**Product**
A battery-powered, radio-controlled mover for parked trailers. It takes the trailer's coupler on a hitch ball and shunts the trailer while the operator walks beside it.

**Who needs it and why**
- Owners of caravans, boats and horse trailers who can't push them by hand or reach the spot with a car.
- Small yards and storage sites.

**Load and duty**
- Trailers up to 4,080 kg, with 408 kg on the coupler when moving and 4,450 N when standing.
- Pull of 2,800 N at the ball, forwards and backwards: that trailer on a firm 5 % slope.
- At least 6 m/min at full load, and no more than 10 m/min empty.
- 30 minutes of running at full load; recharged overnight from 100–240 V mains.
- Turns on the spot under the coupler.

**Size and mass**
- At most 600 mm long and 550 mm wide.
- Top of the ball no higher than 520 mm.
- At most 50 kg ready to work, without the charger, so that two people can lift it.

**Must fit**
- Couplers for the 2 inch (50.8 mm) ball.

**Safety and control**
- Holds the trailer on the slope with the power off.
- A stop control on the machine that works without software.
- Stops when the radio link is lost; range at least 10 m.

**Environment**
- Outdoors in rain, on paving, gravel and short grass.

**Service**
- Battery and electronics come out without dismantling the running gear.

**Business**
- 1,000 a year.
- Middle price: cost matters, but not ahead of pulling power.
- Processes and suppliers are open.

## Design

**What the slope asks for**

A 4,080 kg trailer on 5 % needs 4,080 × 9.81 × 0.05 = 2.0 kN. Rolling resistance of 2 % adds 0.8 kN, which gives the 2,800 N. The machine and its tongue load press on the ground with about (408 + 45.5) × 9.81 = 4.4 kN, so the grip must reach 2,800 / 4,449 = 0.63. That is possible with rubber on dry paving, but there is little to spare.

Two driven tyres are the cheap answer. With patches of about 100 × 100 mm they would press on gravel with 220 kPa, and they have no length to resist a pull high up at the ball. Two rubber tracks, 152 wide with axles 387.5 apart, bring the pressure down to 4.4 kN / (2 × 0.3875 × 0.152) = 37 kPa. They also steer by speed difference, so no steering gear is needed. Turning on the spot costs about 0.7 × 4.4 kN × 0.3875 / 4 = 300 N m, or 1.0 kN a track at 294 between track centres.

**Four small drives inside the loops**

The track's cord runs at a radius of 59.7 mm. Four driven wheels need 2,800 × 0.0597 / 4 = 42 N m each. A 62 mm planetary gearmotor of 25 N m with a 16:32 chain gives 48 N m after the chain's losses, or 3.2 kN in all. At 37 rpm rated and 48 idle, and 375 mm of track per wheel turn, that is 6.9 m/min loaded and 9 empty at the motors' rated 24 V.

One motor a track would save parts. But at the 96 N m peak each chain already pulls 96 / 0.0486 = 2.0 kN, and the gearbox shaft is rated for 2.1 kN. One motor would double that pull. The motors can't lie across the body either: with gearbox and brake they are 140 long, and the body is 109 wide inside. So they lie across the track loops, two a side, and the brakes stand through windows in the outer rail.

Each gearmotor stands on the steel guide plate that carries its wheel's axle. An eccentric shaft slides axle, plate and motor together over 4 mm to tension the track, so the chain keeps its centres. One M8 bolt then clamps each end.

The wheels are glass-filled nylon, each in two halves with a 16 mm groove between their rims. Horns on the track run in this groove and hold the track on in a skid turn. Four aluminium pillars carry the torque: at peak 96 / (4 × 0.037) = 650 N each, with no bolt tightened on nylon. Between the wheels, three steel pins a side carry acetal rollers.

**A high ball on a short machine**

The ball's centre is 443 above the floor, so the pull makes 2,800 × 0.443 = 1,240 N m. With the tower at mid-length, tongue load and own weight hold about 850 N m, enough for only 1.9 kN. A free ball joint therefore fails wherever I put the tower. The ball kit gets a long threaded nut that lifts a lipped plate hard against the coupler, so that the trailer steadies the mover.

That leaves me free to set the tower 95 ahead of the middle, clear of the motor leads, which enter at mid-length and loop under the roof. The price is that with the nut slack, a pull towards the tower end tips the machine at about 1.1 kN. The slope alone pulls with 2.0 kN, so two rubber chocks come with the machine, and a label on its deck says that they belong under the trailer's wheels whenever the nut is slack.

The tower turns freely; the tracks do the steering. Its stem runs in two needle bearings 66.5 apart and stands on a thrust bearing. At full pull the lower bearing takes 2,800 × 240.5 / 66.5 = 10.1 kN and the upper one 12.9 kN. The stem is worst off in its 31 mm waist, just under the collar: 10.1 kN × 53.5 mm = 542 N m, or 185 MPa. It is case-hardened 16MnCr5, because the needles run directly on it. That sum leaves out the notch of the waist's fillet and the moment that the tight nut brings in on uneven ground; both are to be worked out before release. The sleeve's neck has under 3 mm of wall at its spanner flats and takes a heavy edge load from the stem, so it is 42CrMo4.

**One section that does most of the work**

A welded sheet box would need slots, screw bosses and a deck channel added. At 1,000 a year an extrusion die pays, and one 6063 section brings floor, roof, wings, T-slots and screw ports. The tower's foot slides under the lips of its deck channel, and four M6 screws clamp the roof between foot and an 8 mm backing plate.

Each track frame hangs on eight M8 screws in slots 79 apart in height. Half the standing load, 2,225 N at 89 mm from the body's side, makes 198 N m. That is 2.5 kN over four screws, about 630 N each on average.

The rails are extruded too, with their channel walls milled to 50.3 for the 50 mm bars. Caps, covers and wheel halves are moulded, with draft and even walls. One cap mould serves both ends; the front cap's hole for the stop button is drilled out to 16.2 after moulding, because the rear cap has a charge socket there. Steel plates are laser-cut, since the volume doesn't carry stamping dies.

**Power, leads and stopping**

Four motors at 7.5 A draw 30 A. A 15 Ah lithium-ion pack gives them 15 / 30 = 0.5 h. For 6 m/min at full load the motors need 24 × (32 + 11) / 48 = 21.5 V. Six cells in series, at 22.2 V nominal, fall below that as they run down, so the pack has seven, at 25.9 V. Full, they give 29.4 V. The controller therefore caps the bridges at 25.2 V to keep the empty speed down, and the brake coils likewise to keep them cool; the motors then take at most 25.2 × 30 = 756 W at rated current. It limits each track to 30 A and passes its heat through a block and the aluminium tray into the body.

Every motor has a spring-applied brake of 0.2 N m. Through 600:1 that is 120 N m a wheel, or 8 kN at the tracks. The stop control is a red latching mushroom head on the front panel, 30 across, because a small button is easily missed in a hurry. It forces its contacts open, and they sit in the relay coils' circuit, so it cuts the motors and drops the brakes without the processor.

Motor leads pass through one grommet a side. No cable crosses the swivel. The aerial sits behind the plastic front cap, because the body would screen it.

**Building and opening it**

The inner rails go on first, then inner wheel halves, motors and chains while the frame is open. The tracks follow, then the outer wheel halves, which shut the horns in, then the outer rails and covers. The tower goes in before the tray, because the key for its clamp screws comes up through the floor. The tray carries battery and controller and slides in from the rear; the lead loops let it be plugged in while it stands in the mouth.

**Check against the brief**

- Pull 2,800 N: the drives give 3.2 kN, which leaves 0.4 kN for the tracks' own drag, still to be measured. The pull holds only with the nut tight, which puts at least 760 N m into the coupler; that joint and the sleeve's neck are to be load-tested. With a light tongue the tracks slip first: at 204 kg the grip would have to be 1.14, so there the pull is missed. Ballast would break the 50 kg limit, so I ask the buyer: can the heaviest trailers be relied on for 408 kg?
- Standing load 4,450 N and moving load 408 kg: to be proof-loaded.
- Speed: empty, about 9.5 m/min of the 10 allowed at the bridges' cap of 25.2 V; the motors' spread is to be measured, and the cap lowered if need be. At full load the motors turn at 48 × 25.2 / 24 - 11 = 39.4 rpm there, which is 7.4 m/min, and it is still 6.0 at 21.5 V. Whether the pack still gives 21.5 V, or 3.1 V a cell, at the end of the half hour is to be tested.
- Running time: with 0.9 A for brakes and relays, rated current gives 15 / 30.9 = 0.49 h, just short, with no reserve for an ageing pack. The pull needs less than rated torque; to be tested, and the pack enlarged if time or voltage falls short.
- Charging: from 100–240 V, 15 Ah at 2 A is 7.5 h plus the final taper; to be tested.
- Turning on the spot: 1.0 kN needed a track about the machine's own middle, 1.6 kN available. Under a coupler it must turn about the tower, 95 off the middle, and that takes more; to be tested under a trailer.
- Size: met, 542 of 600 long with the tracks at full tension travel, and 482 of 550 wide over the covers.
- Ball: 50.8 mm, met; its top at 467 of 520, met.
- Mass: about 42 kg plus 3.5 kg of ball kit. With the two chocks, at 1.6 kg each, that is 48.7 of the 50 kg allowed, too close for an estimate; the first machine is to be weighed.
- Holding without power: the slope's 2.0 kN is well within the brakes' 8 kN, but the nut must be tight here too: with 204 kg on the coupler and the nut slack, the mover tips at about 0.6 kN. Grip is to be tested: it must reach 2.0 / 4.45 = 0.45 with 408 kg, but 2.0 / 2.45 = 0.82 with 204. There the tracks can slide, so the label must call for the chocks at every stop, which it doesn't yet.
- Stop control: met, by the mushroom head in the relay coils' circuit.
- Loss of radio: depends on the processor's program, still to be written. Range: to be tested.
- Rain: gaskets, sealed bearings and bonded screw seals; to be tested.
- Gravel and grass: anything that rolls harder than 2 % comes off the slope it can climb. Like wet paving, they may also lack the grip of 0.63; to be tested, with other lugs if the tracks slip.
- Service: met, by end caps, plugs and five floor screws.
- Price: not costed.

There are no encoders and no obstacle sensor. The operator corrects the course and watches the path.

design.py (build123d, millimetres) builds the pieces and their assembly, and ends with product, the parts list, where each made piece names the folder of its shop programs. Its other words: bodies: what moves as one, the first standing still; joins: how the copies of a body hold; joints: a tree, each at 0 in the pose drawn; loose: taken away before the rest moves; couples: gears, screws, belts and cables; rolls: how it runs on the floor; cables: drawn only; order: each copy with the way it comes from, and how far; show: about six seconds of the product at work; along: threaded on before the wire is fixed; beside: lies by the product; carries: the load of its use; yearly: how many are made in a year; spec: the ratings, loads, sizes and flows of such a product; drives: what moves each axis; tools: tool points with their payload. Part 1 of 3:

FILE: design.py
"""Radio-controlled trailer mover on two rubber tracks, long chassis with four gearmotors. The control end faces -y."""

import math
from functools import cache

from build123d import *


UP, DOWN = (Align.CENTER, Align.CENTER, Align.MIN), (Align.CENTER, Align.CENTER, Align.MAX)
CLEAR = {3: 3.4, 4: 4.5, 5: 5.5, 6: 6.6, 8: 9}  # ISO 273 clearance holes
PITCH = {3: 0.5, 4: 0.7, 5: 0.8, 6: 1, 8: 1.25}  # ISO coarse threads
SINK = 2.24  # ISO 10642 head, in thread diameters

# Track
TRACK_X, TRACK_W = 71, 152
AXLE_Z = 75
TOOTH_PITCH, WHEEL_TEETH, RUN_TEETH = 12.5, 30, 31
AXLE_Y = RUN_TEETH * TOOTH_PITCH / 2
WHEEL_R, BAND = 58, 7.5
TOOTH_H, TOOTH_ROOT, TOOTH_TIP = 2.5, 5, 3
LUG_H = AXLE_Z - WHEEL_R - BAND
LUG_ROOT, LUG_TIP, LUG_PHASE = 13, 7.5, 0.3  # the phase is in teeth
LUG_BLOCKS, LUG_GAP, LUG_SLOPE = (54, 38, 38), 11, 2
LAND_W = 44  # the smooth path of the rollers, as high as the teeth
HORN_ROOT, HORN_TIP, HORN_H, HORN_GAP = (8, 15), (5, 12), 8, 16  # the row of guide horns on it, and its groove in wheels and rollers
CORD_T, CORD_W = 1.2, 136  # the ply of steel cord in the band
CORD_DEEP = WHEEL_TEETH * TOOTH_PITCH / 2 / math.pi - WHEEL_R - CORD_T / 2  # it lies on the pitch circle of the wheels

# Body
BODY_L, BODY_X, BODY_WALL = 426, 58, 3.5
FLOOR_Z, FLOOR_T, ROOF_T = 44, 4, 5
DECK_Z, CHANNEL_Z, LIP_X = 182, 168, 41
WING_X, WING_Z, WING_R, WING_WALL = 100, 154, 80, 3.2
WING_CENTRE = (44, DECK_Z - WING_R)
WING_GROOVES = range(49, 75, 4)  # degrees round the wing
SLOT_Z = (37, 116)  # T-slots
SLOT_LIP, SLOT_DEEP, SLOT_H, SLOT_MOUTH = 3, 11, 14.6, 9
CAP_SCREWS = ((53, 162), (52, 50))
PORT_R, PORT_DEEP = 4.9, 16
LEAD_Z, LEAD_D, LEAD_LANE, GROMMET_D = 90, 6.5, 4, 20  # the motor leads, whose plugs pass the grommet's hole

FOAM_T, FOAM_GAP = 3, 2  # gaskets and pads, free and squeezed
SEAL_T = 1  # bonded seals under the screws that enter the body

# End cap; depths are measured from its rim
CAP_WALL, CAP_DRAFT, CAP_LOW, CAP_PROUD = 2.5, 1.5, 43, 1
CAP_FACE = ((183, 17), (107, 38), (CAP_LOW, 27))
CAP_SWEEP, CAP_FILLET = 24, 1.2
RECESS_X, PANEL_TOP, PANEL_FOOT = 42.5, (166, 22), (105, 36.5)
PANEL_TILT = math.degrees(math.atan2(PANEL_FOOT[1] - PANEL_TOP[1], PANEL_TOP[0] - PANEL_FOOT[0]))
BRIDGE_Z, BRIDGE_T, DRAINS, DRAIN_PITCH, DRAIN = 180, 3.5, 5, 16, (12.5, 4.5)
NOSE_R, NOSE_TIP = 10.5, 130
CHIN = ((99, 45), (74, 41), (47, 30))
CHIN_AXIS, CHIN_RIBS = -85, (90, 74, 58)
SCALLOP_X, SCALLOP_Z = 52, (114, 138)
CAP_SEAT = (10, 20)  # screw seats, upper and lower
CAP_FOOT_D = 8.4  # the feet that set the gasket's squeeze
SOCKET_AT, LAMP_AT, BUTTON_AT = (-24, 147), (-24, 122), (23, 122)
PANEL_HOLE, LAMP_HOLE = 13.2, 4
BUTTON_HOLE, BUTTON_NECK, BUTTON_FLANGE, BUTTON_CAP, BUTTON_TRAVEL, BUTTON_LATCHED = 16.2, (16, 26), (22, 3), (30, 18), 4, 3.5  # across and long
OVERLAY = (80, 58, 0.5)
OVERLAY_Z = 135.5
PANEL_BOARD, PANEL_BOARD_X, PANEL_BOARD_Z, PANEL_BOARD_D = (40, 22, 1.6), -10, 121, 20  # beside the stop button
PANEL_SCREWS, PANEL_SOCKET_AT = ((-15, 121), (5, 121)), (-5, 114.5)
PANEL_SEAL = (40, 19, 2)
AERIAL, AERIAL_AT = (24, 12, 0.5), (25, 148)  # behind the front panel

# Track frame, stacked from the body outward; heights are from the axles, but the bracket's is from the floor
BRACKET, BRACKET_Y, BRACKET_Z = (64, 128, 6), 71, 88
FRAME_SCREWS_Y = (50, 92)
SLOT_BAR = (200, 14, 10)
RAIL_H, RAIL_T, RAIL_WEB, RAIL_CHANNEL = 104, 11, 5, 50.3
INNER_RAIL_L, OUTER_RAIL_L, RAIL_NOTCH_R = 264, 282, 63
INNER_X = BODY_X + BRACKET[2] + RAIL_T  # the rails' flat backs face each other
BEAM_L = 139
OUTER_X = INNER_X + BEAM_L
RAIL_FACE = OUTER_X + RAIL_T
BEAM_Y, BEAM_PORT, BEAM_LOBE, BEAM_VOID, BEAM_WALL = 118, 14, 6.5, (15, 9.5), 3.5
TENSION = 4  # travel of each axle
CAM_AT, CAM_D, CAM_PIN, CAM_ENDS, CAM_FLATS = (98, -7), 14, 9, (4.5, 13), (7, 6)  # the eccentric that sets it
CAM_PLAY = 0.2
TENSION_NUT, TENSION_FLANGE, TENSION_WASHER = (12, 4.5), (20, 4), (8.5, 22, 6)
TENSION_NECK = TENSION_NUT[0] + 0.06
MOTOR_WINDOW, RAIL_LEAD_HOLE = (57, 50, 8), 29  # the brakes stand through the outer rail, and the grommet passes the inner one
BAR, BAR_NOSE, BAR_CORNER = (145, 50, 6), 35, 15
GUIDE_R, GUIDE_RISE, GUIDE_T, GUIDE_CUT = 69, 4, 5, 56  # the disc stands above the axle, so that its foot stays behind the lugs
GUIDE_TAIL = AXLE_Y - 10  # it carries the gearmotor
GUIDE_X = INNER_X - RAIL_WEB - GUIDE_T
GUIDE_WINDOW_R, GUIDE_SPINE = 52, 44
DOME_R, DOME_H, DOME_WALL, DOME_SCREW_R = 66, 6.5, 2, 36
ROLLERS_Y, ROLLER_D, PIN_D, PIN_SEAT = (-110, 0, 110), 30, 12, 2
ROLLER_L, ROLLER_HUB = 59, 16  # two on each pin, hub to hub
ROLLER_Z = -(WHEEL_R - TOOTH_H - ROLLER_D / 2)
ROLLER_X = OUTER_X - 0.5 - 2 * ROLLER_L
ROLLER_WASHER = (13, 24, 2.5)  # ISO 7089; it takes the inner roller's thrust in a skid turn
ROLLER_WASHER_X = ROLLER_X - 0.4 - ROLLER_WASHER[2]
TAB_Y, TAB_Z, TAB_SCREWS, TAB_T = 126, 43, 16, 3
TAB_BASE, TAB_BLADE, TAB_TOP, TAB_EAR, TAB_EAR_Z, TAB_FLARE = (30, 15), 18, 36, 6.5, 12, 35
COVER_R, COVER_WALL, COVER_BAND, COVER_DOME, COVER_FIELD = 61, 2.5, (52, 9.5), 16, 19
COVER_SCREWS, COVER_SEAT, WINDOW_DRAFT = (190, 82), 7, 4

# Wheel and chain drive
WHEEL_X, HALF_L, WHEEL_WALL, WHEEL_DRAFT = 92, 62.5, 3, 0.6
POCKET_R, POCKET_RIB, BOLT_R, BOLT_SEAT = 29, 2.6, 37, 5.5
HUB_R, WHEEL_TUBE_R, WHEEL_RIBS, BOSS_R, COLLAR_R, COLLAR_H = 18, 31.2, 16, 9, 7.2, 4
WHEEL_RIB, CELL_CORNER, WHEEL_FILLET = 2.8, 1.4, 1.2  # root of the ribs, and the radii in the cells between them
TOOTHED_L, RIM_L = HALF_L - LAND_W / 2 - 0.5, HALF_L - HORN_GAP / 2
PILLAR_D, PILLAR_L = 10, 2 * HALF_L - BOLT_SEAT  # the bolts clamp these and not the nylon
BEARING = (20, 42, 12)  # 6004
BEARING_SEAT, AXLE_SEAT, AXLE_FREE_SEAT = BEARING[1] - 0.09, BEARING[0] + 0.01, BEARING[0] - 0.02  # the outer half of a wheel goes on by hand
SEAT_DEEP = BEARING[2] + 0.2  # a long wheel does not load the bearings endways
AXLE_X, AXLE_L, AXLE_D, AXLE_BAR, AXLE_PLAY = 62, 167, 20, 25, 0.3
SHIM_T = 2  # chosen on assembly to suit the sawn beams
CHAIN_PITCH, CHAIN_ROLLER, CHAIN_LINKS, CHAIN_C, CHAIN_X = 9.525, 6.35, 54, 140.7, 83  # ISO 606 06B-1
PINION_N, SPROCKET_N, SPROCKET_T = 16, 32, 5
CARRIER_D, CARRIER_BORE, CARRIER_PILOT, CARRIER_SPIGOTS = 86, 50, 57.4, (4, 10)
CARRIER_SLOT = (3, 7.5)  # four, over the ribs in the wheel's pocket
CARRIER_T = WHEEL_X - CHAIN_X - SPROCKET_T / 2
MOTOR_Z = LEAD_Z - AXLE_Z
MOTOR_Y = AXLE_Y - math.sqrt(CHAIN_C**2 - MOTOR_Z**2)
POST_D, POST_L, POST_SPIGOT, PLATE_T = 12, 21, (8.5, 3), 4
POSTS = ((95, 16), (17, -2), (31, -18))  # they stand on the guide plate, through slots in the inner rail
PLATE_R, PLATE_LOBE, CHAIN_TRAVEL = 33, 9, 3
POST_X = GUIDE_X + GUIDE_T
MOTOR_X = POST_X + POST_L + PLATE_T
GEARBOX, MOTOR, BRAKE, MOTOR_BOSS, MOTOR_PCD, SHAFT = (62, 60), (44, 66), (39, 14), (38, 2), 52, (20, 19)  # diameter and length
KEY, KEY_DEEP, PINION_HUB = (18, 6, 6), 3.5, (34, 18)  # DIN 6885 B
KEY_X = MOTOR_X - SHAFT[1] + KEY[0] / 2  # middle of key and pinion
TERMINAL, TERMINAL_AT, TERMINAL_PLUG = (14, 11), (-29, 0, 106), (12, 22)  # the socket of motor and brake, and its plug

# Tower; heights are from the top of the foot plate
TOWER_Y, FOOT, FOOT_SCREWS = -95, (100, 120, 8), (91, 66)
TOWER_Z = CHANNEL_Z + FOOT[2]
FOOT_LEAD_IN, LIP_PLAY = 3, 0.6
BACKING, CLAMP_R, CLAMP_TAP, CLAMP_DRILL = (90, 100, 8), 25.5, 9, 12  # four screws clamp the roof between the foot and this plate
SOCKET_D, SOCKET_H, SOCKET_FLARE, SOCKET_BORE, SET_SCREW_Z = 62, 41, 3, 50, 33
SOCKET_STEP, TUBE_D, TUBE_END, TUBE_BORE = 7, 40, -65, 33  # the bush goes on down through the roof
ROOF_HOLE = TUBE_D + 0.2
LEAD_IN_ANGLE = 18  # the tube's end is led through the socket and the greased O-ring
BUSH_GROOVE, O_RING, O_RING_SEAT = (47.6, 9), (40, 1.5), (42.3, 2)  # the ring lies in a recess of the roof, which the socket closes
UPPER_NEEDLES, LOWER_NEEDLES, UPPER_Z, LOWER_Z = (35, 42, 20), (25, 32, 20), 16.5, -50  # HK3520 and HK2520
THRUST, THRUST_Z, THRUST_ROOM = (17, 30, 9), -60, 31  # 51103
WIPER_T = 4
STEM_D, STEM_WAIST, STEM_COLLAR, STEM_SPIGOT = UPPER_NEEDLES[0], 31, (38, 2.5), 35  # waist, collar and spigot
NECK_Z, SLEEVE_D, SLEEVE_L, SLEEVE_STEP, SLEEVE_FLATS = 53, 58, 87, (45, 11), 41
SLEEVE_BORE, SLEEVE_DEEP, CROSS_HOLE, CROSS_Z, LOCK_Z = 46, 59, 10.5, 20, 21
SLEEVE_WEB_HOLE, LOCK_HOLE = 25, (8.5, 5)
SLEEVE_FLAT_L, SLEEVE_TURN = 8, -45

# Ball kit; the ball's height is from the top of the ball base
BASE_COLLAR, BASE_WAIST, BASE_THREAD, BASE_TOP = (58, 6), (48, 22), (56, 2, 36), (44, 4)
BASE_SPIGOT = (SLEEVE_BORE - 0.4, SLEEVE_DEEP - 1)
BASE_L = BASE_SPIGOT[1] + BASE_COLLAR[1] + BASE_WAIST[1] + BASE_THREAD[2] + BASE_TOP[1]
NUT_D, NUT_L, NUT_HOLE, NUT_HOLE_Z = 72, 58, 8, 35
COUPLING_T, COUPLING_REACH, COUPLING_LIP = 3, 52, 18
BALL_D, BALL_Z, BALL_NECK, BALL_FOOT, BALL_SHANK = 50.8, 48, 28, (BASE_TOP[0], 9), (24, 3, 30)  # 2 inch ball, SAE J684; the plate passes over its foot
KIT_AT = (-75, 335)

# Electronics
TRAY, TRAY_SIDE = (84, 410, 2), 16
TRAY_Z = FLOOR_Z + FLOOR_T
BATTERY, BATTERY_Y, BATTERY_OUTLET, CHARGE_PORT = (76, 164, 68), 101, (28, 26), (29, 69)
STRAP_W, STRAP_T, STRAP_FOOT = 40, TRAY[2], 18
BOARD, BOARD_Y, BOARD_LIFT = (78, 180, 1.6), -112, 10
BOARD_SCREWS = [(x, y) for x in (-34, 34) for y in (-85, -22, 38, 85)]
BOARD_Z = TRAY_Z + BOARD_LIFT
POWER_PLUG_AT, PANEL_PLUG_AT, CHARGE_PLUG_AT, FUSES_AT, RECEIVER_AT = (0, -80), (19, -84), (-19, -84), [(16, -70), (-16, -70)], (-13, -20)
BRIDGE_Y = 62
MOTOR_PLUGS_AT = [(x, y) for x in (34, -34) for y in (52, 70)]
HEAT_BLOCK, HEAT_SCREWS, HEAT_PAD_T = (56, 40, 6), 40, 2.5  # under the bridges; the pad is squeezed to 2
HEAT_Y = BOARD_Y + BRIDGE_Y
XT60, XT30, XH4 = (16, 8.2, 7.2, 4.3), (10.2, 5.2, 5, 1.6), (12.4, 5.8, 7.5, 1)  # housing, spacing of the outer contacts, pin
BRAKE_PINS = (7, 2, 0.8)  # the two small contacts of an XT30 (2+2): how far from its middle, their spacing, and pin
HANDSET, HANDSET_AT, HANDSET_KEYS = (52, 110, 18), (-150, 350), [(x, y) for x in (-12, 12) for y in (10, 32)] + [(0, -14)]
CHARGER, CHARGER_AT, CHARGER_TURN = (125, 55, 32), (385, -90), 50

# Chocks for the trailer's wheels, and the label behind the tower's foot that calls for them
CHOCK, CHOCKS_AT = (200, 100, 100), ((330, 120), (330, 340))
LABEL, LABEL_Y = (76, 100, 0.5), 60


def mirrored(points):
    """A closed outline from its right half."""
    return [*points, *[(-x, y) for x, y in reversed(points)]]


def grid(size):
    return [(x * size[0] / 2, y * size[1] / 2) for x in (-1, 1) for y in (-1, 1)]


def polar(radius, angle):
    return radius * math.cos(math.radians(angle)), radius * math.sin(math.radians(angle))


def section(*points):
    """Half the section of a round piece, as radius and height."""
    with BuildSketch(Plane.XZ) as half:
        Polygon(*points, align=None)
    return half.sketch


def ring(bore, outside, length, edge=0):
    with BuildPart() as part:
        Cylinder(outside / 2, length, align=UP)
        Cylinder(bore / 2, length, align=UP, mode=Mode.SUBTRACT)
        if edge:
            chamfer(part.edges().filter_by(GeomType.CIRCLE), edge)
    return part.part


CLAMP_SCREWS = [polar(CLAMP_R, 45 + 90 * k) for k in range(4)]
TRAY_SCREWS = [*[(x, TOWER_Y + y) for x, y in CLAMP_SCREWS], (0, -10)]  # the key for the tower's screws passes the first four holes


# ---------------------------------------------------------------- body

def wing_point(x, radius):
    return x, WING_CENTRE[1] + math.sqrt(radius**2 - (x - WING_CENTRE[0]) ** 2)


def body_profile():
    slot_back = BODY_X - SLOT_LIP - SLOT_DEEP
    rib_x, rib_h = slot_back - BODY_WALL, SLOT_H + 2 * BODY_WALL
    channel_x, lip_z = FOOT[0] / 2 + 0.3, TOWER_Z + LIP_PLAY
    crown, tip = wing_point(WING_CENTRE[0], WING_R), wing_point(WING_X, WING_R)
    with BuildSketch() as half:
        with BuildLine():
            Polyline(crown, (LIP_X, DECK_Z), (LIP_X, lip_z), (channel_x, lip_z), (channel_x, CHANNEL_Z), (0, CHANNEL_Z), (0, CHANNEL_Z - ROOF_T), (BODY_X - BODY_WALL, CHANNEL_Z - ROOF_T),
                     (BODY_X - BODY_WALL, TRAY_Z), (0, TRAY_Z), (0, FLOOR_Z), (BODY_X, FLOOR_Z), (BODY_X, WING_Z), (WING_X, WING_Z), tip)
            RadiusArc(tip, crown, -WING_R)
        make_face()
        with Locations(*[((rib_x + BODY_X) / 2, z) for z in SLOT_Z]):
            Rectangle(BODY_X - rib_x, rib_h)
        with Locations(*CAP_SCREWS):
            Circle(PORT_R)
        with Locations(*[(slot_back + SLOT_DEEP / 2, z) for z in SLOT_Z]):
            RectangleRounded(SLOT_DEEP, SLOT_H, 0.5, mode=Mode.SUBTRACT)
        with Locations(*[(BODY_X, z) for z in SLOT_Z]):
            Rectangle(2 * SLOT_LIP + 1, SLOT_MOUTH, mode=Mode.SUBTRACT)
        with Locations(*CAP_SCREWS):
            Circle((5 - PITCH[5]) / 2, mode=Mode.SUBTRACT)  # screw ports
        with BuildSketch(mode=Mode.SUBTRACT) as hollow:  # inside the wing
            Polygon((BODY_X + 1.5, WING_Z + WING_WALL), (WING_X - 8, WING_Z + WING_WALL), (WING_X - 8, DECK_Z), (channel_x + 4, DECK_Z), (channel_x + 4, CHANNEL_Z + 1),
                    (BODY_X + 1.5, CHANNEL_Z - 3), align=None)
            with Locations(WING_CENTRE):
                Circle(WING_R - WING_WALL - 0.3, mode=Mode.INTERSECT)
            fillet(hollow.vertices(), 0.8)
        with Locations(*[Vector(WING_CENTRE) + polar(WING_R, a) for a in WING_GROOVES]):
            Circle(0.8, mode=Mode.SUBTRACT)  # grooves between the ribs
        fillet([v for v in half.vertices() if v.X in (WING_X, LIP_X) or abs(v.Y - SLOT_Z[0] + rib_h / 2) < 0.01], 1)
        mirror(about=Plane.YZ)
    return half.sketch


@cache
def make_body():
    """Extruded along z, which points to the control end; y is the height above the floor."""
    with BuildPart() as body:
        extrude(body_profile(), amount=BODY_L / 2, both=True)
        with Locations(*[(s * x, y, e * (BODY_L - PORT_DEEP) / 2) for x, y in CAP_SCREWS for s in (1, -1) for e in (1, -1)]):
            Cylinder(5 / 2, PORT_DEEP, mode=Mode.SUBTRACT)
        with Locations(*[(x, DECK_Z, y - TOWER_Y) for x, y in grid(FOOT_SCREWS)]):
            Cylinder(4 / 2, 2 * (DECK_Z - TOWER_Z), rotation=(90, 0, 0), mode=Mode.SUBTRACT)
        with Locations(*[(x, FLOOR_Z, -y) for x, y in TRAY_SCREWS], *[(x, CHANNEL_Z - ROOF_T / 2, y - TOWER_Y) for x, y in CLAMP_SCREWS]):
            Cylinder(CLEAR[6] / 2, 3 * FLOOR_T, rotation=(90, 0, 0), mode=Mode.SUBTRACT)
        with Locations((0, CHANNEL_Z, -TOWER_Y)):
            Cylinder(ROOF_HOLE / 2, 3 * ROOF_T, rotation=(90, 0, 0), mode=Mode.SUBTRACT)
            Cylinder(O_RING_SEAT[0] / 2, O_RING_SEAT[1], rotation=(90, 0, 0), align=UP, mode=Mode.SUBTRACT)
        with Locations((0, LEAD_Z, 0)):
            Cylinder(GROMMET_D / 2, 2 * BODY_X, rotation=(0, 90, 0), mode=Mode.SUBTRACT)  # motor leads
    return body.part


def panel_depth(z):
    return PANEL_TOP[1] + (PANEL_TOP[0] - z) * math.tan(math.radians(PANEL_TILT))


def on_panel(x, z, lift=0):
    """A place on the cap's sloping panel, with z square to it."""
    return Pos(x, z, panel_depth(z)) * Rot(-PANEL_TILT, 0, 0) * Pos(0, 0, lift)


def cap_outline(w):
    """The cap seen from the front, w inside its skin."""
    radius, under = WING_R + CAP_PROUD - w, WING_Z - CAP_PROUD + w
    crown, tip = wing_point(WING_CENTRE[0], radius), wing_point(WING_X + CAP_PROUD - 1.7 * w, radius)
    with BuildSketch() as outline:
        with BuildLine():
            Polyline(crown, (-crown[0], crown[1]))
            Polyline((-tip[0], tip[1]), *mirrored([(-tip[0], under), (w - BODY_X, under), (w - BODY_X, CAP_LOW + w)]), tip)
            RadiusArc(tip, crown, -radius)
            RadiusArc((-tip[0], tip[1]), (-crown[0], crown[1]), radius)
        make_face()
        fillet(outline.vertices().group_by(Axis.Y)[0], 7 - w)
        fillet([v for v in outline.vertices() if abs(v.X) > tip[0] - 0.01], 1.8 if w else 2.5)
        fillet([v for v in outline.vertices() if abs(v.Y - under) < 0.01 and abs(v.X) < BODY_X + 0.01], 2 + w)
    return outline.sketch


def cap_scallops(w):
    """The two finger scallops, w into the cap."""
    low, high = SCALLOP_Z
    with BuildSketch() as scallops:
        Polygon((BODY_X + 2, low - 4 - 1.4 * w), (BODY_X + 2, high + 4 + 1.4 * w), (SCALLOP_X + 1 - w, high - 3 + 0.4 * w), (SCALLOP_X + 1 - w, low + 3 - 0.4 * w), align=None)
        fillet(scallops.vertices().group_by(Axis.X)[0], 2 + w)
        mirror(about=Plane.YZ)
    return scallops.sketch


def cap_room_outline():
    """The hollow at the rim: inside the wall, the scallops and the lower screws' corners."""
    with BuildSketch() as room:
        add(cap_outline(CAP_WALL))
        add(cap_scallops(CAP_WALL), mode=Mode.SUBTRACT)
        with Locations(*[(s * (CAP_SCREWS[1][0] + 4), CAP_SCREWS[1][1] - 4) for s in (1, -1)]):
            RectangleRounded(21, 21, 6, mode=Mode.SUBTRACT)
        fillet([v for v in room.vertices() if v.Y < SCALLOP_Z[1] + 10 and (abs(v.X) > BODY_X - CAP_WALL - 0.01 or v.Y < CAP_LOW + CAP_WALL + 0.01)], 2.5)
    return room.sketch


def cap_form(w):
    """The cap as one solid, w inside its skin; x across, y the height above the floor, z outward."""
    lean = math.tan(math.radians(CAP_DRAFT))
    face = Edge.make_three_point_arc(*CAP_FACE)
    stations = [(WING_X + 5) * k / 5 for k in range(-5, 6)]
    with BuildPart() as crown:  # arched from top to foot, and swept back toward the wing tips
        for x in stations:
            sweep = CAP_SWEEP * (x / WING_X) ** 4 + w * math.hypot(1, 4 * CAP_SWEEP * x**3 / WING_X**4)
            with BuildSketch(Plane.YZ.offset(x)):
                with BuildLine():
                    arc = CenterArc((face.arc_center.X, face.arc_center.Y - sweep), face.radius, 54, 64)
                    Polyline(arc @ 1, ((arc @ 1).X, -60), ((arc @ 0).X, -60), arc @ 0)
                make_face()
        loft()
    with BuildPart() as recess:
        with BuildSketch(Plane.YZ):
            skin = w / math.cos(math.radians(PANEL_TILT))
            back = BRIDGE_T if not w else -5
            Polygon((PANEL_FOOT[0] - 20, panel_depth(PANEL_FOOT[0] - 20) - skin), (PANEL_TOP[0] - w, panel_depth(PANEL_TOP[0] - w) - skin), (CHANNEL_Z - w, back),
                    (BRIDGE_Z, back), (BRIDGE_Z + 0.5, -6), (DECK_Z + 10, -6), (DECK_Z + 10, 60), (PANEL_FOOT[0] - 20, 60), align=None)
        extrude(amount=BODY_X, both=True)
        with BuildSketch(Plane.XZ):
            Polygon(*mirrored([(RECESS_X + w - 1.2, -10), (RECESS_X + w - 1.2 + 70 * lean, 60)]), align=None)
        extrude(amount=-2 * DECK_Z, mode=Mode.INTERSECT)
        brow = recess.edges().sort_by_distance((0, *PANEL_TOP))[0]  # a corner of the hollow, and an edge on the outside
        floor = recess.edges().filter_by_position(Axis.Y, PANEL_FOOT[0], BRIDGE_Z - 1).filter_by_position(Axis.Z, 0, 50)
        fillet(brow if w else [edge for edge in floor if edge != brow], CAP_FILLET)
    with BuildPart() as chin:  # the bulge under the panel, with its three ribs
        with BuildSketch(Plane.YZ) as profile:
            with BuildLine():
                arc = ThreePointArc(*[(z + w * k, d - w * j) for (z, d), k, j in zip(CHIN, (-0.7, 0, 0), (1, 1, 1.7))])
                Polyline(arc @ 1, (CHIN[2][0], CHIN_AXIS), (PANEL_FOOT[0] + 2 - w, CHIN_AXIS), (PANEL_FOOT[0] + 1 - w, PANEL_FOOT[1] - 6 - w), arc @ 0)
            make_face()
            if w:
                fillet(profile.vertices().sort_by(Axis.Y)[-1], CAP_FILLET)
            for z in CHIN_RIBS if not w else ():
                d = arc.intersect(Axis((z, 0, 0), (0, 1, 0)))[0].Y
                Polygon((z + 1.6, d - 1), (z + 0.6, d + 1.4), (z - 1, d + 1.1), (z - 4, d - 2), align=None)
        revolve(axis=Axis((0, 0, CHIN_AXIS), (0, 1, 0)))
        with BuildSketch(Plane.XZ):
            Polygon(*mirrored([(RECESS_X + 1.2 - w, 10), (RECESS_X + 1.2 - w - 50 * lean, 60)]), align=None)
        extrude(amount=-2 * DECK_Z, mode=Mode.INTERSECT)
    with BuildPart() as nose:  # the rounded tongue in the top of the panel
        with Locations((0, NOSE_TIP - 10, panel_depth(NOSE_TIP) - NOSE_R)):
            Cylinder(NOSE_R - w, PANEL_TOP[0] - NOSE_TIP + 15, rotation=(-90, 0, 0), align=UP)
        split(bisect_by=Plane((0, PANEL_TOP[0] - 0.4 - w, PANEL_TOP[1]), z_dir=(0, 1, 0.11)), keep=Keep.BOTTOM)
    with BuildPart() as form:
        extrude(cap_room_outline() if w else cap_outline(0), amount=40, taper=CAP_DRAFT)
        add(crown.part, mode=Mode.INTERSECT)
        fillet(form.faces().sort_by(Axis.Z)[-1].edges(), CAP_FILLET)
        add(recess.part, mode=Mode.SUBTRACT)
        add([chin.part, nose.part])
        if not w:
            with BuildPart(mode=Mode.SUBTRACT) as scallops:
                extrude(Pos(0, 0, CAP_WALL) * cap_scallops(0), amount=45, dir=(0, 0, 1), taper=-CAP_DRAFT)
                fillet([e for e in scallops.edges().group_by(Axis.Z)[0] if abs(e.center().X) < BODY_X + 1], CAP_FILLET)
    return form.part


@cache
def make_end_cap():
    upper, lower = ([(s * x, z) for s in (1, -1)] for x, z in CAP_SCREWS)
    with BuildPart() as room:
        add(cap_form(CAP_WALL))
        with Locations(*upper):
            Cone(5, 5.2, CAP_SEAT[0], align=UP, mode=Mode.SUBTRACT)
            with Locations((0, 0, CAP_SEAT[0] - CAP_WALL)):
                Cone(8.7, 9.3, 25, align=UP, mode=Mode.SUBTRACT)
        with BuildSketch(Plane.XY.offset(CAP_SEAT[0] - CAP_WALL)):  # ties each screw well to the wall beside it
            with GridLocations(2 * RECESS_X + 6, 1, 2, 1), Locations((0, CAP_SCREWS[0][1])):
                Rectangle(6, 11)
        extrude(amount=25, taper=-1, mode=Mode.SUBTRACT)
        with Locations(*[(x, z, PANEL_BOARD_D + PANEL_BOARD[2]) for x, z in PANEL_SCREWS]):
            Cone(2.8, 3, 12, align=UP, mode=Mode.SUBTRACT)  # posts of the panel board
    with BuildPart() as cap:
        add(cap_form(0))
        add(room.part, mode=Mode.SUBTRACT)
        with Locations(*[(x, z, CAP_SEAT[0]) for x, z in upper]):
            Cone(6.2, 6.8, 25, align=UP, mode=Mode.SUBTRACT)
        with BuildSketch(Plane.XY.offset(CAP_SEAT[1])):
            with Locations(*[(x + math.copysign(4, x), z - 4) for x, z in lower]):
                RectangleRounded(18, 18, 5)
        extrude(amount=15, taper=-CAP_DRAFT, mode=Mode.SUBTRACT)
        with Locations(*upper, *lower):
            Cylinder(CAP_FOOT_D / 2, FOAM_GAP, align=DOWN)
            with Locations((0, 0, -FOAM_GAP)):
                Cone(CLEAR[5] / 2 + 0.25, CLEAR[5] / 2, CAP_SEAT[1] + FOAM_GAP, align=UP, mode=Mode.SUBTRACT)
        with BuildSketch(Plane.XY):
            with Locations((0, (CHANNEL_Z + BRIDGE_Z) / 2 - 1)):
                with GridLocations(DRAIN_PITCH, 1, DRAINS, 1):
                    RectangleRounded(*DRAIN, 1)
        extrude(amount=BRIDGE_T + 1, taper=-3, mode=Mode.SUBTRACT)
        for (x, z), d in ((SOCKET_AT, PANEL_HOLE), (BUTTON_AT, PANEL_HOLE), (LAMP_AT, LAMP_HOLE)):
            with Locations((x, z - 0.3, panel_depth(z) - 1)):
                Cone(d / 2 - 0.1, d / 2 + 0.1, 10, mode=Mode.SUBTRACT)
        with Locations(*[(x, z, PANEL_BOARD_D + PANEL_BOARD[2]) for x, z in PANEL_SCREWS]):
            Cone(1.2, 1.1, 7.5, align=UP, mode=Mode.SUBTRACT)
    return cap.part


def make_front_cap():
    """An end cap with its lower hole drilled out for the stop button."""
    with BuildPart() as cap:
        add(make_end_cap())
        with Locations(on_panel(*BUTTON_AT)):
            Cylinder(BUTTON_HOLE / 2, 4 * CAP_WALL, mode=Mode.SUBTRACT)
    return cap.part


def make_cap_gasket():
    """It is stuck to the end of the body, and also closes the wings and the upper T-slots."""
    rib_x, wall_x = BODY_X - SLOT_LIP - SLOT_DEEP - BODY_WALL, BODY_X - BODY_WALL - 1.5
    (upper_x, upper_z), (lower_x, lower_z) = CAP_SCREWS
    rib_low, rib_high = (SLOT_Z[1] + s * (SLOT_H / 2 + BODY_WALL) for s in (-1, 1))
    with BuildPart() as gasket:
        with BuildSketch():
            add(cap_outline(0))
            with Locations((0, CHANNEL_Z)):
                Rectangle(2 * LIP_X, DECK_Z - WING_Z, align=(Align.CENTER, Align.MIN), mode=Mode.SUBTRACT)
            Polygon(*mirrored([(upper_x - 2, upper_z), (wall_x, upper_z - 2), (wall_x, rib_high), (rib_x, rib_high), (rib_x, rib_low), (wall_x, rib_low), (wall_x, lower_z), (lower_x, TRAY_Z + 1)]),
                    align=None, mode=Mode.SUBTRACT)
            with Locations(*[(s * x, z) for x, z in CAP_SCREWS for s in (1, -1)]):
                Circle(CAP_FOOT_D / 2, mode=Mode.SUBTRACT)
        extrude(amount=FOAM_T)
    return gasket.part


def make_panel_seal():
    """It is stuck behind the front panel, and closes round the lamp."""
    shift = (CAP_WALL + PANEL_SEAL[2] / 2) * math.tan(math.radians(PANEL_TILT))
    with BuildPart() as seal:
        with BuildSketch():
            RectangleRounded(*PANEL_SEAL[:2], 3)
            for (x, z), d in ((LAMP_AT, 2.6), *[(at, 6.5) for at in PANEL_SCREWS]):
                with Locations((x - PANEL_BOARD_X, z - PANEL_BOARD_Z + shift)):
                    Circle(d / 2, mode=Mode.SUBTRACT)
        extrude(amount=PANEL_SEAL[2])
    return seal.part


def overlay_holes(front):
    """Centre and diameter of each hole, in the plane of the overlay."""
    holes = ((SOCKET_AT, 12.5), (LAMP_AT, 4), (BUTTON_AT, BUTTON_HOLE)) if front else ((BUTTON_AT, 12.5),)
    return [((x, (z - OVERLAY_Z) / math.cos(math.radians(PANEL_TILT))), d) for (x, z), d in holes]


def overlay(front):
    tilt = math.radians(PANEL_TILT)
    long = (NOSE_R + 0.4) / math.sin(tilt)
    with BuildPart() as film:
        with BuildSketch():
            RectangleRounded(*OVERLAY[:2], 1.5)
            with Locations((0, (NOSE_TIP - OVERLAY_Z) / math.cos(tilt) + NOSE_R / math.sin(tilt))):
                Ellipse(NOSE_R + 0.4, long, mode=Mode.SUBTRACT)  # round the nose
            for centre, d in overlay_holes(front):
                with Locations(centre):
                    Circle(d / 2, mode=Mode.SUBTRACT)
        extrude(amount=OVERLAY[2])
    return film.part


def make_front_overlay():
    return overlay(True)


def make_rear_overlay():
    return overlay(False)


# ---------------------------------------------------------------- track unit: x along the track, y up, z outward

def track_place(teeth):
    """Where the band's inner face is, so many teeth up and back from the end at +x; y points out of the loop."""
    half = RUN_TEETH + WHEEL_TEETH / 2
    turns, s = divmod(teeth + WHEEL_TEETH / 4, half)
    if s < WHEEL_TEETH / 2:
        place = Pos(AXLE_Y, 0) * Rot(0, 0, s * 360 / WHEEL_TEETH - 180)
    else:
        place = Pos(AXLE_Y - (s - WHEEL_TEETH / 2) * TOOTH_PITCH, 0)
    return Rot(0, 0, 180 * turns) * place * Pos(0, WHEEL_R)


def lug_row(blocks):
    with BuildPart() as row:
        start = 0
        for k, long in enumerate(blocks):
            near, far = (LUG_SLOPE if k else 0), (LUG_SLOPE if k < len(blocks) - 1 else 0)
            with BuildSketch(Plane.YZ):
                Polygon((BAND - 1, start), (BAND - 1, start + long), (BAND + LUG_H, start + long - far), (BAND + LUG_H, start + near), align=None)
            extrude(amount=LUG_ROOT, both=True)
            start += long + LUG_GAP
        with BuildSketch():
            Polygon(*mirrored([(LUG_ROOT / 2 + 0.3, BAND - 1), (LUG_TIP / 2, BAND + LUG_H)]), align=None)
        extrude(amount=TRACK_W, mode=Mode.INTERSECT)
    return row.part


def make_track_cord():
    with BuildPart() as ply:
        with BuildSketch(Plane.XY.offset((TRACK_W - CORD_W) / 2)):
            SlotCenterToCenter(2 * AXLE_Y, 2 * (WHEEL_R + CORD_DEEP + CORD_T))
            SlotCenterToCenter(2 * AXLE_Y, 2 * (WHEEL_R + CORD_DEEP), mode=Mode.SUBTRACT)
        extrude(amount=CORD_W)
    return ply.part


TEETH_Z, HORN_Z = WHEEL_X - TRACK_X, WHEEL_X + HALF_L - TRACK_X  # the band is smooth over the chains


def guide_horn():
    with BuildPart() as horn:
        for size, high in ((HORN_ROOT, TOOTH_H - 0.5), (HORN_TIP, HORN_H)):
            with BuildSketch(Plane.XZ.offset(high)), Locations((0, HORN_Z)):
                Rectangle(*size)
        loft()
    return horn.part


@cache
def track_form():
    teeth = 2 * RUN_TEETH + WHEEL_TEETH
    rows, horn = (lug_row(LUG_BLOCKS), lug_row(LUG_BLOCKS[::-1])), guide_horn()
    with BuildSketch() as noses:  # left by the ridges of the core that the cord is wound on
        with Locations(*[track_place(k + 0.5) for k in range(0, teeth, 4)]):
            Rectangle(1.5, 3 * CORD_DEEP)
        SlotCenterToCenter(2 * AXLE_Y, 2 * (WHEEL_R + CORD_DEEP), mode=Mode.INTERSECT)
    with BuildPart() as track:
        with BuildSketch():
            SlotCenterToCenter(2 * AXLE_Y, 2 * (WHEEL_R + BAND))
            add(noses.sketch, mode=Mode.SUBTRACT)
            SlotCenterToCenter(2 * AXLE_Y, 2 * WHEEL_R, mode=Mode.SUBTRACT)
        extrude(amount=TRACK_W)
        with BuildSketch(Plane.XY.offset(TEETH_Z)), Locations(*[track_place(k) for k in range(teeth)]):
            Polygon(*mirrored([(TOOTH_TIP / 2, -TOOTH_H), (TOOTH_ROOT / 2 + 0.2, 0.5)]), align=None)
        extrude(amount=TRACK_W - TEETH_Z)
        with BuildSketch(Plane.XY.offset(HORN_Z)):
            SlotCenterToCenter(2 * AXLE_Y, 2 * (WHEEL_R + BAND / 2))
            SlotCenterToCenter(2 * AXLE_Y, 2 * (WHEEL_R - TOOTH_H), mode=Mode.SUBTRACT)
        extrude(amount=LAND_W / 2, both=True)
        add([track_place(k) * horn for k in range(teeth)])
        add([track_place(2 * k - LUG_PHASE) * rows[k % 2] for k in range(teeth // 2)])
    return track.part


def make_track():
    with BuildPart() as track:
        add(track_form())
        add(make_track_cord(), mode=Mode.SUBTRACT)
    return track.part


WHEEL_BOLTS = [polar(BOLT_R, 45 + 90 * k) for k in range(4)]


def wheel_cells(floor, bore, outside, ribs, bosses=()):
    """The cored cells of a ring between its ribs, drafted from their floor, with all corners round."""
    with BuildSketch(Plane.XY.offset(floor)) as plan:
        Circle(outside)
        Circle(bore, mode=Mode.SUBTRACT)
        with PolarLocations(0, ribs // 2, 0, 180):
            Rectangle(2 * WHEEL_R, WHEEL_RIB, mode=Mode.SUBTRACT)
        for centre, radius in bosses:
            with Locations(centre):
                Circle(radius, mode=Mode.SUBTRACT)
        fillet(plan.vertices(), CELL_CORNER)
    cells = []
    for face in plan.sketch.faces():
        with BuildPart() as cell:
            extrude(face, amount=HALF_L, dir=(0, 0, 1))
            draft(cell.faces().filter_by(Axis.Z, reverse=True), Plane.XY.offset(floor), -WHEEL_DRAFT)
            fillet(cell.edges().group_by(Axis.Z)[0], WHEEL_FILLET)
        cells.append(cell.part)
    return cells


@cache
def make_wheel_half():
    """The outer face lies on z = 0; two halves meet at z = HALF_L, and the track's horns run between their rims."""
    lean = math.tan(math.radians(WHEEL_DRAFT))
    taper, swell, tread = HALF_L * lean, (HALF_L - WHEEL_WALL) * lean, WHEEL_R - TOOTH_H - 0.2
    seat, width, tube, rim = BEARING_SEAT / 2, SEAT_DEEP, WHEEL_TUBE_R, tread - WHEEL_WALL - (RIM_L - TOOTHED_L) * lean
    with BuildPart() as wheel:
        revolve(section((0, 0), (WHEEL_R - TOOTHED_L * lean, 0), (WHEEL_R, TOOTHED_L), (tread, TOOTHED_L), (tread - (RIM_L - TOOTHED_L) * lean, RIM_L), (0, RIM_L)), Axis.Z)
        add(wheel_cells(WHEEL_WALL, tube + swell, rim, WHEEL_RIBS, [(at, BOSS_R + swell) for at in WHEEL_BOLTS]), mode=Mode.SUBTRACT)
        for at, radius in (((0, 0), tube), *[(at, BOSS_R) for at in WHEEL_BOLTS]):  # the inner tube and the pillars' bosses go on to the other half
            with Locations((*at, RIM_L)):
                Cone(radius + (HALF_L - RIM_L) * lean, radius, HALF_L - RIM_L, align=UP)
        add(wheel_cells(width + WHEEL_WALL, HUB_R - 4, POCKET_R - taper, WHEEL_RIBS // 2), mode=Mode.SUBTRACT)
        revolve(section((0, 0), (seat + 0.6, 0), (seat, 0.6), (seat, width), (HUB_R, width), (HUB_R + 0.5, HALF_L), (0, HALF_L)), Axis.Z, mode=Mode.SUBTRACT)
        with BuildSketch(Plane.XZ) as pocket:
            Polygon((seat + WHEEL_WALL, 0), (POCKET_R, 0), (POCKET_R - 0.2, width), (seat + WHEEL_WALL + 0.2, width), align=None)
            fillet(pocket.vertices().group_by(Axis.Y)[-1], WHEEL_FILLET)
        revolve(axis=Axis.Z, mode=Mode.SUBTRACT)
        with BuildSketch(Plane.XY.offset(TOOTHED_L)):  # gaps for the teeth of the track
            with PolarLocations(0, WHEEL_TEETH):
                Polygon((WHEEL_R - TOOTH_H - 0.1, -TOOTH_TIP / 2 - 0.2), (WHEEL_R + 0.5, -TOOTH_ROOT / 2 - 0.45), (WHEEL_R + 0.5, TOOTH_ROOT / 2 + 0.45), (WHEEL_R - TOOTH_H - 0.1, TOOTH_TIP / 2 + 0.2), align=None)
        extrude(amount=-TOOTHED_L, taper=-WHEEL_DRAFT, mode=Mode.SUBTRACT)
        with BuildSketch(Plane.XY.offset(width + 0.5)):  # ribs in the pocket, which clock the carrier
            with PolarLocations((seat + POCKET_R + WHEEL_WALL) / 2, 4):
                Rectangle(POCKET_R - seat - 1, POCKET_RIB)
        extrude(amount=-width + 3, taper=1)
        with Locations(*[(x, y, HALF_L) for x, y in WHEEL_BOLTS[::2]]):  # two collars enter the other half
            Cone(COLLAR_R, COLLAR_R - 0.1, COLLAR_H, align=UP)
        with Locations(*[(x, y, HALF_L) for x, y in WHEEL_BOLTS[1::2]]):
            Cone(COLLAR_R - 0.05, COLLAR_R + 0.05, COLLAR_H + 0.3, align=DOWN, mode=Mode.SUBTRACT)
        with Locations(*WHEEL_BOLTS):
            Cone(PILLAR_D / 2 + 0.05, PILLAR_D / 2 + 0.05 + taper, HALF_L + COLLAR_H, align=UP, mode=Mode.SUBTRACT)
            Cone(6.4, 6.3, BOLT_SEAT, align=UP, mode=Mode.SUBTRACT)
    return wheel.part


END_TAP, END_DRILL = 16, 20


def tapped_rod(d, length):
    """A rod with an M6 thread in each end."""
    end = [(0, END_DRILL + 0.9), (2.5, END_DRILL), (2.5, END_TAP), (3, END_TAP), (3, 0), (d / 2 - 0.5, 0), (d / 2, 0.5)]
    with BuildPart() as rod:
        revolve(section(*end, *[(x, length - z) for x, z in reversed(end)]), Axis.Z)
    return rod.part


def make_wheel_pillar():
    """Four stand on the sprocket's carrier and drive both halves of the wheel."""
    return tapped_rod(PILLAR_D, PILLAR_L)


def pitch_radius(teeth):
    return CHAIN_PITCH / 2 / math.sin(math.pi / teeth)


def tip_radius(teeth):
    return round(pitch_radius(teeth) + 1.8, 1)


def tooth_gap(teeth):
    """ISO 606, for 06B chain; it points along +x."""
    seat, flank, p = 0.52 * CHAIN_ROLLER, 0.12 * CHAIN_ROLLER * (teeth + 2), pitch_radius(teeth)
    span = 65 - 45 / teeth
    floor = Vector(p - seat, 0)
    end = Vector(p, 0) + Vector(-seat, 0).rotate(Axis.Z, -span)
    centre = Vector(p, 0) + Vector(-seat - flank, 0).rotate(Axis.Z, -span)
    rise = [centre + (end - centre).rotate(Axis.Z, math.degrees(run / flank)) for run in (2.5, 5)]
    flip = lambda v: (v.X, -v.Y)
    with BuildSketch() as gap:
        with BuildLine():
            ThreePointArc(end, floor, flip(end))
            ThreePointArc(flip(end), flip(rise[0]), flip(rise[1]))
            Line(flip(rise[1]), rise[1])
            ThreePointArc(rise[1], rise[0], end)
        make_face()
    return gap.sketch


def sprocket_outline(teeth):
    gap = tooth_gap(teeth)
    with BuildSketch() as outline:
        Circle(tip_radius(teeth))
        with PolarLocations(0, teeth):
            add(gap, mode=Mode.SUBTRACT)
    return outline.sketch


@cache
def make_wheel_sprocket():
    with BuildPart() as sprocket:
        extrude(sprocket_outline(SPROCKET_N), amount=SPROCKET_T)
        Hole(CARRIER_PILOT / 2 + 0.1)
        with Locations(*WHEEL_BOLTS):
            Hole(CLEAR[6] / 2)
    return sprocket.part


PINION_T, PINION_SET_Z, PINION_KEYWAY = 5.3, 5.5, SHAFT[0] / 2 + 2.8
PINION_ENDS = [KEY_X - CHAIN_X + s * PINION_HUB[1] / 2 for s in (-1, 1)]


def pinion_blank():
    (low, high), bore, hub, tip, t = PINION_ENDS, SHAFT[0] / 2, PINION_HUB[0] / 2, tip_radius(PINION_N), PINION_T / 2
    with BuildPart() as blank:
        revolve(section((bore + 0.5, low), (hub - 0.5, low), (hub, low + 0.5), (hub, -t), (tip - 3, -t), (tip, 1 - t), (tip, t - 1), (tip - 3, t), (hub, t), (hub, high - 0.5), (hub - 0.5, high),
                        (bore + 0.5, high), (bore, high - 0.5), (bore, low + 0.5)), Axis.Z)
    return blank.part


def make_pinion():
    """The teeth are centred on z = 0, and the keyway lies on +x."""
    d, long = PINION_HUB
    with BuildPart() as pinion:
        add(pinion_blank())
        extrude(sprocket_outline(PINION_N), amount=long, both=True, mode=Mode.INTERSECT)
        Box(PINION_KEYWAY, KEY[1], 2 * long, align=(Align.MIN, Align.CENTER, Align.CENTER), mode=Mode.SUBTRACT)
        with Locations((SHAFT[0] / 2, 0, PINION_SET_Z)):
            Cylinder(4 / 2, d / 2, rotation=(0, 90, 0), align=UP, mode=Mode.SUBTRACT)
    return pinion.part


def make_sprocket_carrier():
    """The flange lies from z = 0 up; one pilot enters the sprocket, the other the wheel's pocket."""
    bore, pilot, rim = CARRIER_BORE / 2, CARRIER_PILOT / 2, CARRIER_D / 2
    low, high = -CARRIER_SPIGOTS[0], CARRIER_T + CARRIER_SPIGOTS[1]
    with BuildPart() as carrier:
        revolve(section((bore, low), (pilot - 0.5, low), (pilot, low + 0.5), (pilot, 0), (rim, 0), (rim, CARRIER_T), (pilot, CARRIER_T), (pilot, high - 0.5), (pilot - 0.5, high),
                        (bore, high)), Axis.Z)
        with Locations((0, 0, high)), PolarLocations(0, 2, 0, 180):
            Box(CARRIER_D, *CARRIER_SLOT, align=DOWN, mode=Mode.SUBTRACT)
        with Locations(*WHEEL_BOLTS):
            Hole(CLEAR[6] / 2)
    return carrier.part


AXLE_SHOULDERS = WHEEL_X + BEARING[2] - AXLE_X, WHEEL_X + 2 * HALF_L - BEARING[2] - AXLE_X
AXLE_GROOVE = (19, 1.3)  # DIN 471
AXLE_GROOVES = GUIDE_X - AXLE_GROOVE[1] - AXLE_X, RAIL_FACE + AXLE_PLAY - AXLE_X
AXLE_SLIP = AXLE_D - 0.06


def make_axle():
    (a, b), r, free, slip = AXLE_SHOULDERS, AXLE_SEAT / 2, AXLE_FREE_SEAT / 2, AXLE_SLIP / 2
    with BuildPart() as axle:
        revolve(section((0, 0), (slip - 0.5, 0), (slip, 0.5), (slip, a - BEARING[2] - 1), (r, a - BEARING[2]), (r, a), (AXLE_BAR / 2, a), (AXLE_BAR / 2, b), (free, b), (free, b + BEARING[2]),
                        (slip, b + BEARING[2] + 1), (slip, AXLE_L - 0.5), (slip - 0.5, AXLE_L), (0, AXLE_L)), Axis.Z)
        with Locations(*[(0, 0, z) for z in AXLE_GROOVES]):
            add(ring(AXLE_GROOVE[0], AXLE_BAR, AXLE_GROOVE[1]), mode=Mode.SUBTRACT)
    return axle.part


AXLE_SPACER = 20.3, 25, WHEEL_X - GUIDE_X - GUIDE_T


def make_axle_spacer():
    return ring(*AXLE_SPACER, 0.3)


def from_axle(point):
    return point[0] - AXLE_Y, point[1]


def cam_slot():
    """The pin of the tension cam runs up and down in it, and pushes the axle along."""
    with BuildSketch() as slot, Locations(from_axle(CAM_AT)):
        SlotCenterToCenter(TENSION, CAM_PIN + CAM_PLAY, rotation=90)
    return slot.sketch


DOME_SCREWS = [(s * DOME_SCREW_R, GUIDE_RISE) for s in (-1, 1)]


def make_guide_plate():
    """Carries the inner end of an axle and its gearmotor, so the chain keeps its centres when the track is tensioned."""
    with BuildPart() as plate:
        with BuildSketch() as flat:
            with Locations((0, GUIDE_RISE)):
                Circle(GUIDE_R)
                with Locations((-GUIDE_CUT, 0)):
                    Rectangle(GUIDE_R, 2 * GUIDE_R, align=(Align.MAX, Align.CENTER), mode=Mode.SUBTRACT)
            Rectangle(GUIDE_TAIL, BAR[1], align=(Align.MAX, Align.CENTER))
            with Locations(from_axle(RAIL_LEADS)):
                Circle((RAIL_LEAD_HOLE + TENSION) / 2, mode=Mode.SUBTRACT)
            fillet([v for v in flat.vertices() if v.X < 0], 2)
            with BuildSketch(mode=Mode.SUBTRACT) as windows:
                with Locations((0, GUIDE_RISE)):
                    Circle(GUIDE_WINDOW_R)
                Rectangle(2 * GUIDE_R, GUIDE_SPINE, mode=Mode.SUBTRACT)
                fillet(windows.vertices(), 5)
            Circle(AXLE_D / 2, mode=Mode.SUBTRACT)
            with Locations(*DOME_SCREWS):
                Circle(4 / 2, mode=Mode.SUBTRACT)
            with Locations(*map(from_axle, POSTS)):
                Circle(6 / 2, mode=Mode.SUBTRACT)
            with Locations(from_axle(BEAMS[1])):
                Circle(TENSION_NUT[0] / 2, mode=Mode.SUBTRACT)
            add(cam_slot(), mode=Mode.SUBTRACT)
        extrude(amount=GUIDE_T)
    return plate.part


CAM_L = BEAM_L + 2 * RAIL_WEB - 2 * CAM_PLAY

def cam_blank():
    r, (inner, outer) = CAM_PIN / 2, CAM_ENDS
    with BuildPart() as blank:
        revolve(section((0, -inner), (r - 0.5, -inner), (r, 0.5 - inner), (r, CAM_L + outer - 0.5), (r - 0.5, CAM_L + outer), (0, CAM_L + outer)), Axis.Z)
        with Locations((0, -TENSION / 2)):
            Cylinder(CAM_D / 2, CAM_L, align=UP)
    return blank.part


def make_tension_cam():
    """Built round its two pins, which lie in line off the shaft's axis: a spanner on the flats moves both ends of the axle alike."""
    across, long = CAM_FLATS
    with BuildPart() as cam:
        add(cam_blank())
        with Locations((0, 0, CAM_L + CAM_ENDS[1])), GridLocations(across + CAM_PIN, 1, 2, 1):
            Box(CAM_PIN, CAM_PIN, long, align=DOWN, mode=Mode.SUBTRACT)
    return cam.part


def make_tension_nut():
    """Its knurled neck is pressed into the guide plate; the flange lies under z = 0."""
    neck, long, (flange, thick) = TENSION_NECK, TENSION_NUT[1], TENSION_FLANGE
    with BuildPart() as nut:
        revolve(section((8 / 2, -thick), (flange / 2 - 0.5, -thick), (flange / 2, 0.5 - thick), (flange / 2, 0), (neck / 2, 0), (neck / 2, long - 0.4), (neck / 2 - 0.4, long), (8 / 2, long)), Axis.Z)
    return nut.part


def make_tension_washer():
    return ring(*TENSION_WASHER, 0.3)


def dome_form(w):
    with BuildPart() as form:
        with BuildSketch(Plane.XZ):
            with BuildLine():
                crown, skirt = (AXLE_D / 2, DOME_H - w), (DOME_R - 0.1 - w, 2.6 - w)
                Polyline(crown, (0, DOME_H - w), (0, 0), (DOME_R - w, 0), skirt)
                TangentArc(crown, skirt, tangent=(1, 0))
            make_face()
        revolve(axis=Axis.Z)
        split(bisect_by=Plane((GUIDE_CUT - 1 - w, 0, 0), z_dir=(1, 0, 0.05)), keep=Keep.BOTTOM)  # clear of the rail
    return form.part


def make_inner_cover():
    with BuildPart() as room:
        add(dome_form(DOME_WALL))
        with PolarLocations(DOME_SCREW_R, 2):
            Cone(6.2, 6.4, DOME_H, align=UP, mode=Mode.SUBTRACT)
    with BuildPart() as cover:
        add(dome_form(0))
        add(room.part, mode=Mode.SUBTRACT)
        with PolarLocations(DOME_SCREW_R, 2):
            with Locations((0, 0, DOME_WALL)):
                Cone(4.2, 4.4, DOME_H, align=UP, mode=Mode.SUBTRACT)
            Cylinder(CLEAR[4] / 2, DOME_WALL, align=UP, mode=Mode.SUBTRACT)
    return cover.part


def make_carrier_bar():
    with BuildPart() as bar:
        with BuildSketch() as flat:
            with Locations((BAR_NOSE, 0)):
                Rectangle(*BAR[:2], align=(Align.MAX, Align.CENTER))
            chamfer(flat.vertices().group_by(Axis.X)[-1], BAR_CORNER)
            fillet(flat.vertices(), 2)
            Circle(AXLE_D / 2, mode=Mode.SUBTRACT)
            with Locations(from_axle(BEAMS[1])):
                Circle(CLEAR[8] / 2, mode=Mode.SUBTRACT)
            add(cam_slot(), mode=Mode.SUBTRACT)
        extrude(amount=BAR[2])
    return bar.part


def rail_profile(stock=0):
    """Height and thickness of the rail: a channel for the bars between two flanges. The stock lies on its walls until they are milled."""
    lip, wall = BAR[1] / 2, RAIL_CHANNEL / 2 - stock
    return mirrored([(RAIL_H / 2 - 0.5, 0), (RAIL_H / 2, 0.5), (RAIL_H / 2, RAIL_T - 0.5), (RAIL_H / 2 - 0.5, RAIL_T), (lip + 7.5, RAIL_T), (lip + 6.5, RAIL_T - 3), (lip + 3.5, RAIL_T - 3),
                     (lip + 3, RAIL_T), (wall, RAIL_T), (wall, RAIL_WEB)])


BEAMS = [(-BEAM_Y, 0), (BEAM_Y, 0)]
BEAM_SCREWS = [(e * BEAM_Y, s * BEAM_PORT) for e in (-1, 1) for s in (-1, 1)]
ROLLER_PINS = [(y, ROLLER_Z) for y in ROLLERS_Y]
FRAME_SCREWS = [(e * y, z - AXLE_Z) for e in (-1, 1) for y in FRAME_SCREWS_Y for z in SLOT_Z]
POST_SCREWS = [(e * y, z) for e in (-1, 1) for y, z in POSTS]
TAB_HOLES = [(e * TAB_Y + s * TAB_SCREWS / 2, TAB_Z) for e in (-1, 1) for s in (-1, 1)]
RAIL_LEADS = (0, MOTOR_Z)
CAMS, MOTORS = ([(e * y, z) for e in (-1, 1)] for y, z in (CAM_AT, (MOTOR_Y, MOTOR_Z)))
PIN_BORE, CAM_BORE, POST_SLOT = PIN_D + 0.1, CAM_D + CAM_PLAY, POST_D + 0.3


def rail(length):
    """What both rails share; the flat back lies on z = 0."""
    with BuildPart() as part:
        with BuildSketch(Plane.YZ):
            Polygon(*rail_profile(), align=None)
        extrude(amount=length / 2, both=True)
        with BuildSketch():
            with GridLocations(2 * BEAM_Y, 1, 2, 1):
                SlotCenterToCenter(TENSION, CLEAR[8])
        extrude(amount=RAIL_T, mode=Mode.SUBTRACT)
        with Locations(*[(x, y, RAIL_WEB) for x, y in BEAM_SCREWS]):
            CounterSinkHole(CLEAR[6] / 2, 6 * SINK / 2, counter_sink_angle=90)
        with Locations(*ROLLER_PINS):
            Cylinder(PIN_BORE / 2, PIN_SEAT, align=UP, mode=Mode.SUBTRACT)
            Hole(CLEAR[6] / 2)
        with Locations(*CAMS):
            Hole(CAM_BORE / 2)
    return part.part


def make_inner_rail():
    with BuildPart() as part:
        add(rail(INNER_RAIL_L))
        with Locations(*[(x, y, RAIL_T) for x, y in ROLLER_PINS]):
            CounterSinkHole(CLEAR[6] / 2, 6 * SINK / 2, counter_sink_angle=90)
        with Locations(*[Location((x, y, 0), (180, 0, 0)) for x, y in FRAME_SCREWS]):
            CounterSinkHole(CLEAR[8] / 2, 8 * SINK / 2, counter_sink_angle=90)
        with BuildSketch(), Locations(*POST_SCREWS):
            SlotCenterToCenter(TENSION, POST_SLOT)
        extrude(amount=RAIL_T, mode=Mode.SUBTRACT)
        with Locations(RAIL_LEADS):
            Hole(RAIL_LEAD_HOLE / 2)
    return part.part


def make_outer_rail():
    with BuildPart() as part:
        add(rail(OUTER_RAIL_L))
        with GridLocations(2 * AXLE_Y, 1, 2, 1):
            Hole(RAIL_NOTCH_R)  # clear of the wheels
        with Locations(*grid(COVER_SCREWS), *TAB_HOLES):
            Hole(4 / 2)
        with BuildSketch(), Locations(*MOTORS):
            RectangleRounded(*MOTOR_WINDOW)
        extrude(amount=RAIL_T, mode=Mode.SUBTRACT)
    return part.part


def beam_profile():
    with BuildSketch() as profile:
        RectangleRounded(BEAM_VOID[0] + 2 * BEAM_WALL, BEAM_VOID[1] + 2 * BEAM_WALL, 5)
        SlotCenterToCenter(2 * BEAM_PORT, 2 * BEAM_LOBE, rotation=90)
        fillet([v for v in profile.vertices() if abs(abs(v.X) - BEAM_LOBE) < 0.01 and abs(v.Y) < BEAM_PORT - 1], 2)
        SlotOverall(*BEAM_VOID, mode=Mode.SUBTRACT)
        with GridLocations(1, 2 * BEAM_PORT, 1, 2):
            Circle((6 - PITCH[6]) / 2, mode=Mode.SUBTRACT)
    return profile.sketch


BEAM_TAP = 18


def make_cross_beam():
    with BuildPart() as beam:
        extrude(beam_profile(), amount=BEAM_L)
        with Locations(*[(0, s * BEAM_PORT, z) for s in (-1, 1) for z in (0, BEAM_L - BEAM_TAP)]):
            Cylinder(6 / 2, BEAM_TAP, align=UP, mode=Mode.SUBTRACT)
    return beam.part


PIN_L = BEAM_L + 2 * PIN_SEAT
PIN_GROOVE = (11.5, 1.1)  # DIN 471
PIN_GROOVE_Z = ROLLER_WASHER_X - PIN_GROOVE[1] - (INNER_X - PIN_SEAT)


def make_roller_pin():
    with BuildPart() as pin:
        add(tapped_rod(PIN_D, PIN_L))
        with Locations((0, 0, PIN_GROOVE_Z)):
            add(ring(PIN_GROOVE[0], PIN_D + 2, PIN_GROOVE[1]), mode=Mode.SUBTRACT)
    return pin.part


ROLLER_BORE = PIN_D + 0.25


def make_roller():
    """The track's horns run between the shoulders of two."""
    bore, r, hub, shoulder = ROLLER_BORE / 2, ROLLER_D / 2, ROLLER_HUB / 2, ROLLER_L - HORN_GAP / 2
    with BuildPart() as roller:
        revolve(section((bore + 0.5, 0), (r - 0.5, 0), (r, 0.5), (r, shoulder - 1), (r - 1, shoulder), (hub, shoulder), (hub, ROLLER_L), (bore + 0.5, ROLLER_L), (bore, ROLLER_L - 0.5),
                        (bore, 0.5)), Axis.Z)
    return roller.part


def make_frame_bracket():
    with BuildPart() as bracket:
        with BuildSketch():
            RectangleRounded(*BRACKET[:2], 3)
            with Locations(*[(y - BRACKET_Y, z - BRACKET_Z) for y in FRAME_SCREWS_Y for z in SLOT_Z]):
                Circle(CLEAR[8] / 2, mode=Mode.SUBTRACT)
            with Locations((0, sum(SLOT_Z) / 2 - BRACKET_Z)):
                RectangleRounded(BRACKET[0] - 24, 52, 6, mode=Mode.SUBTRACT)
        extrude(amount=BRACKET[2])
    return bracket.part


def make_slot_bar():
    with BuildPart() as bar:
        Box(*SLOT_BAR, align=UP)
        with Locations(*[(e * y, 0) for e in (-1, 1) for y in FRAME_SCREWS_Y]):
            Hole(8 / 2)
    return bar.part


MOTOR_SCREWS = [polar(MOTOR_PCD / 2, 45 + 90 * k) for k in range(4)]
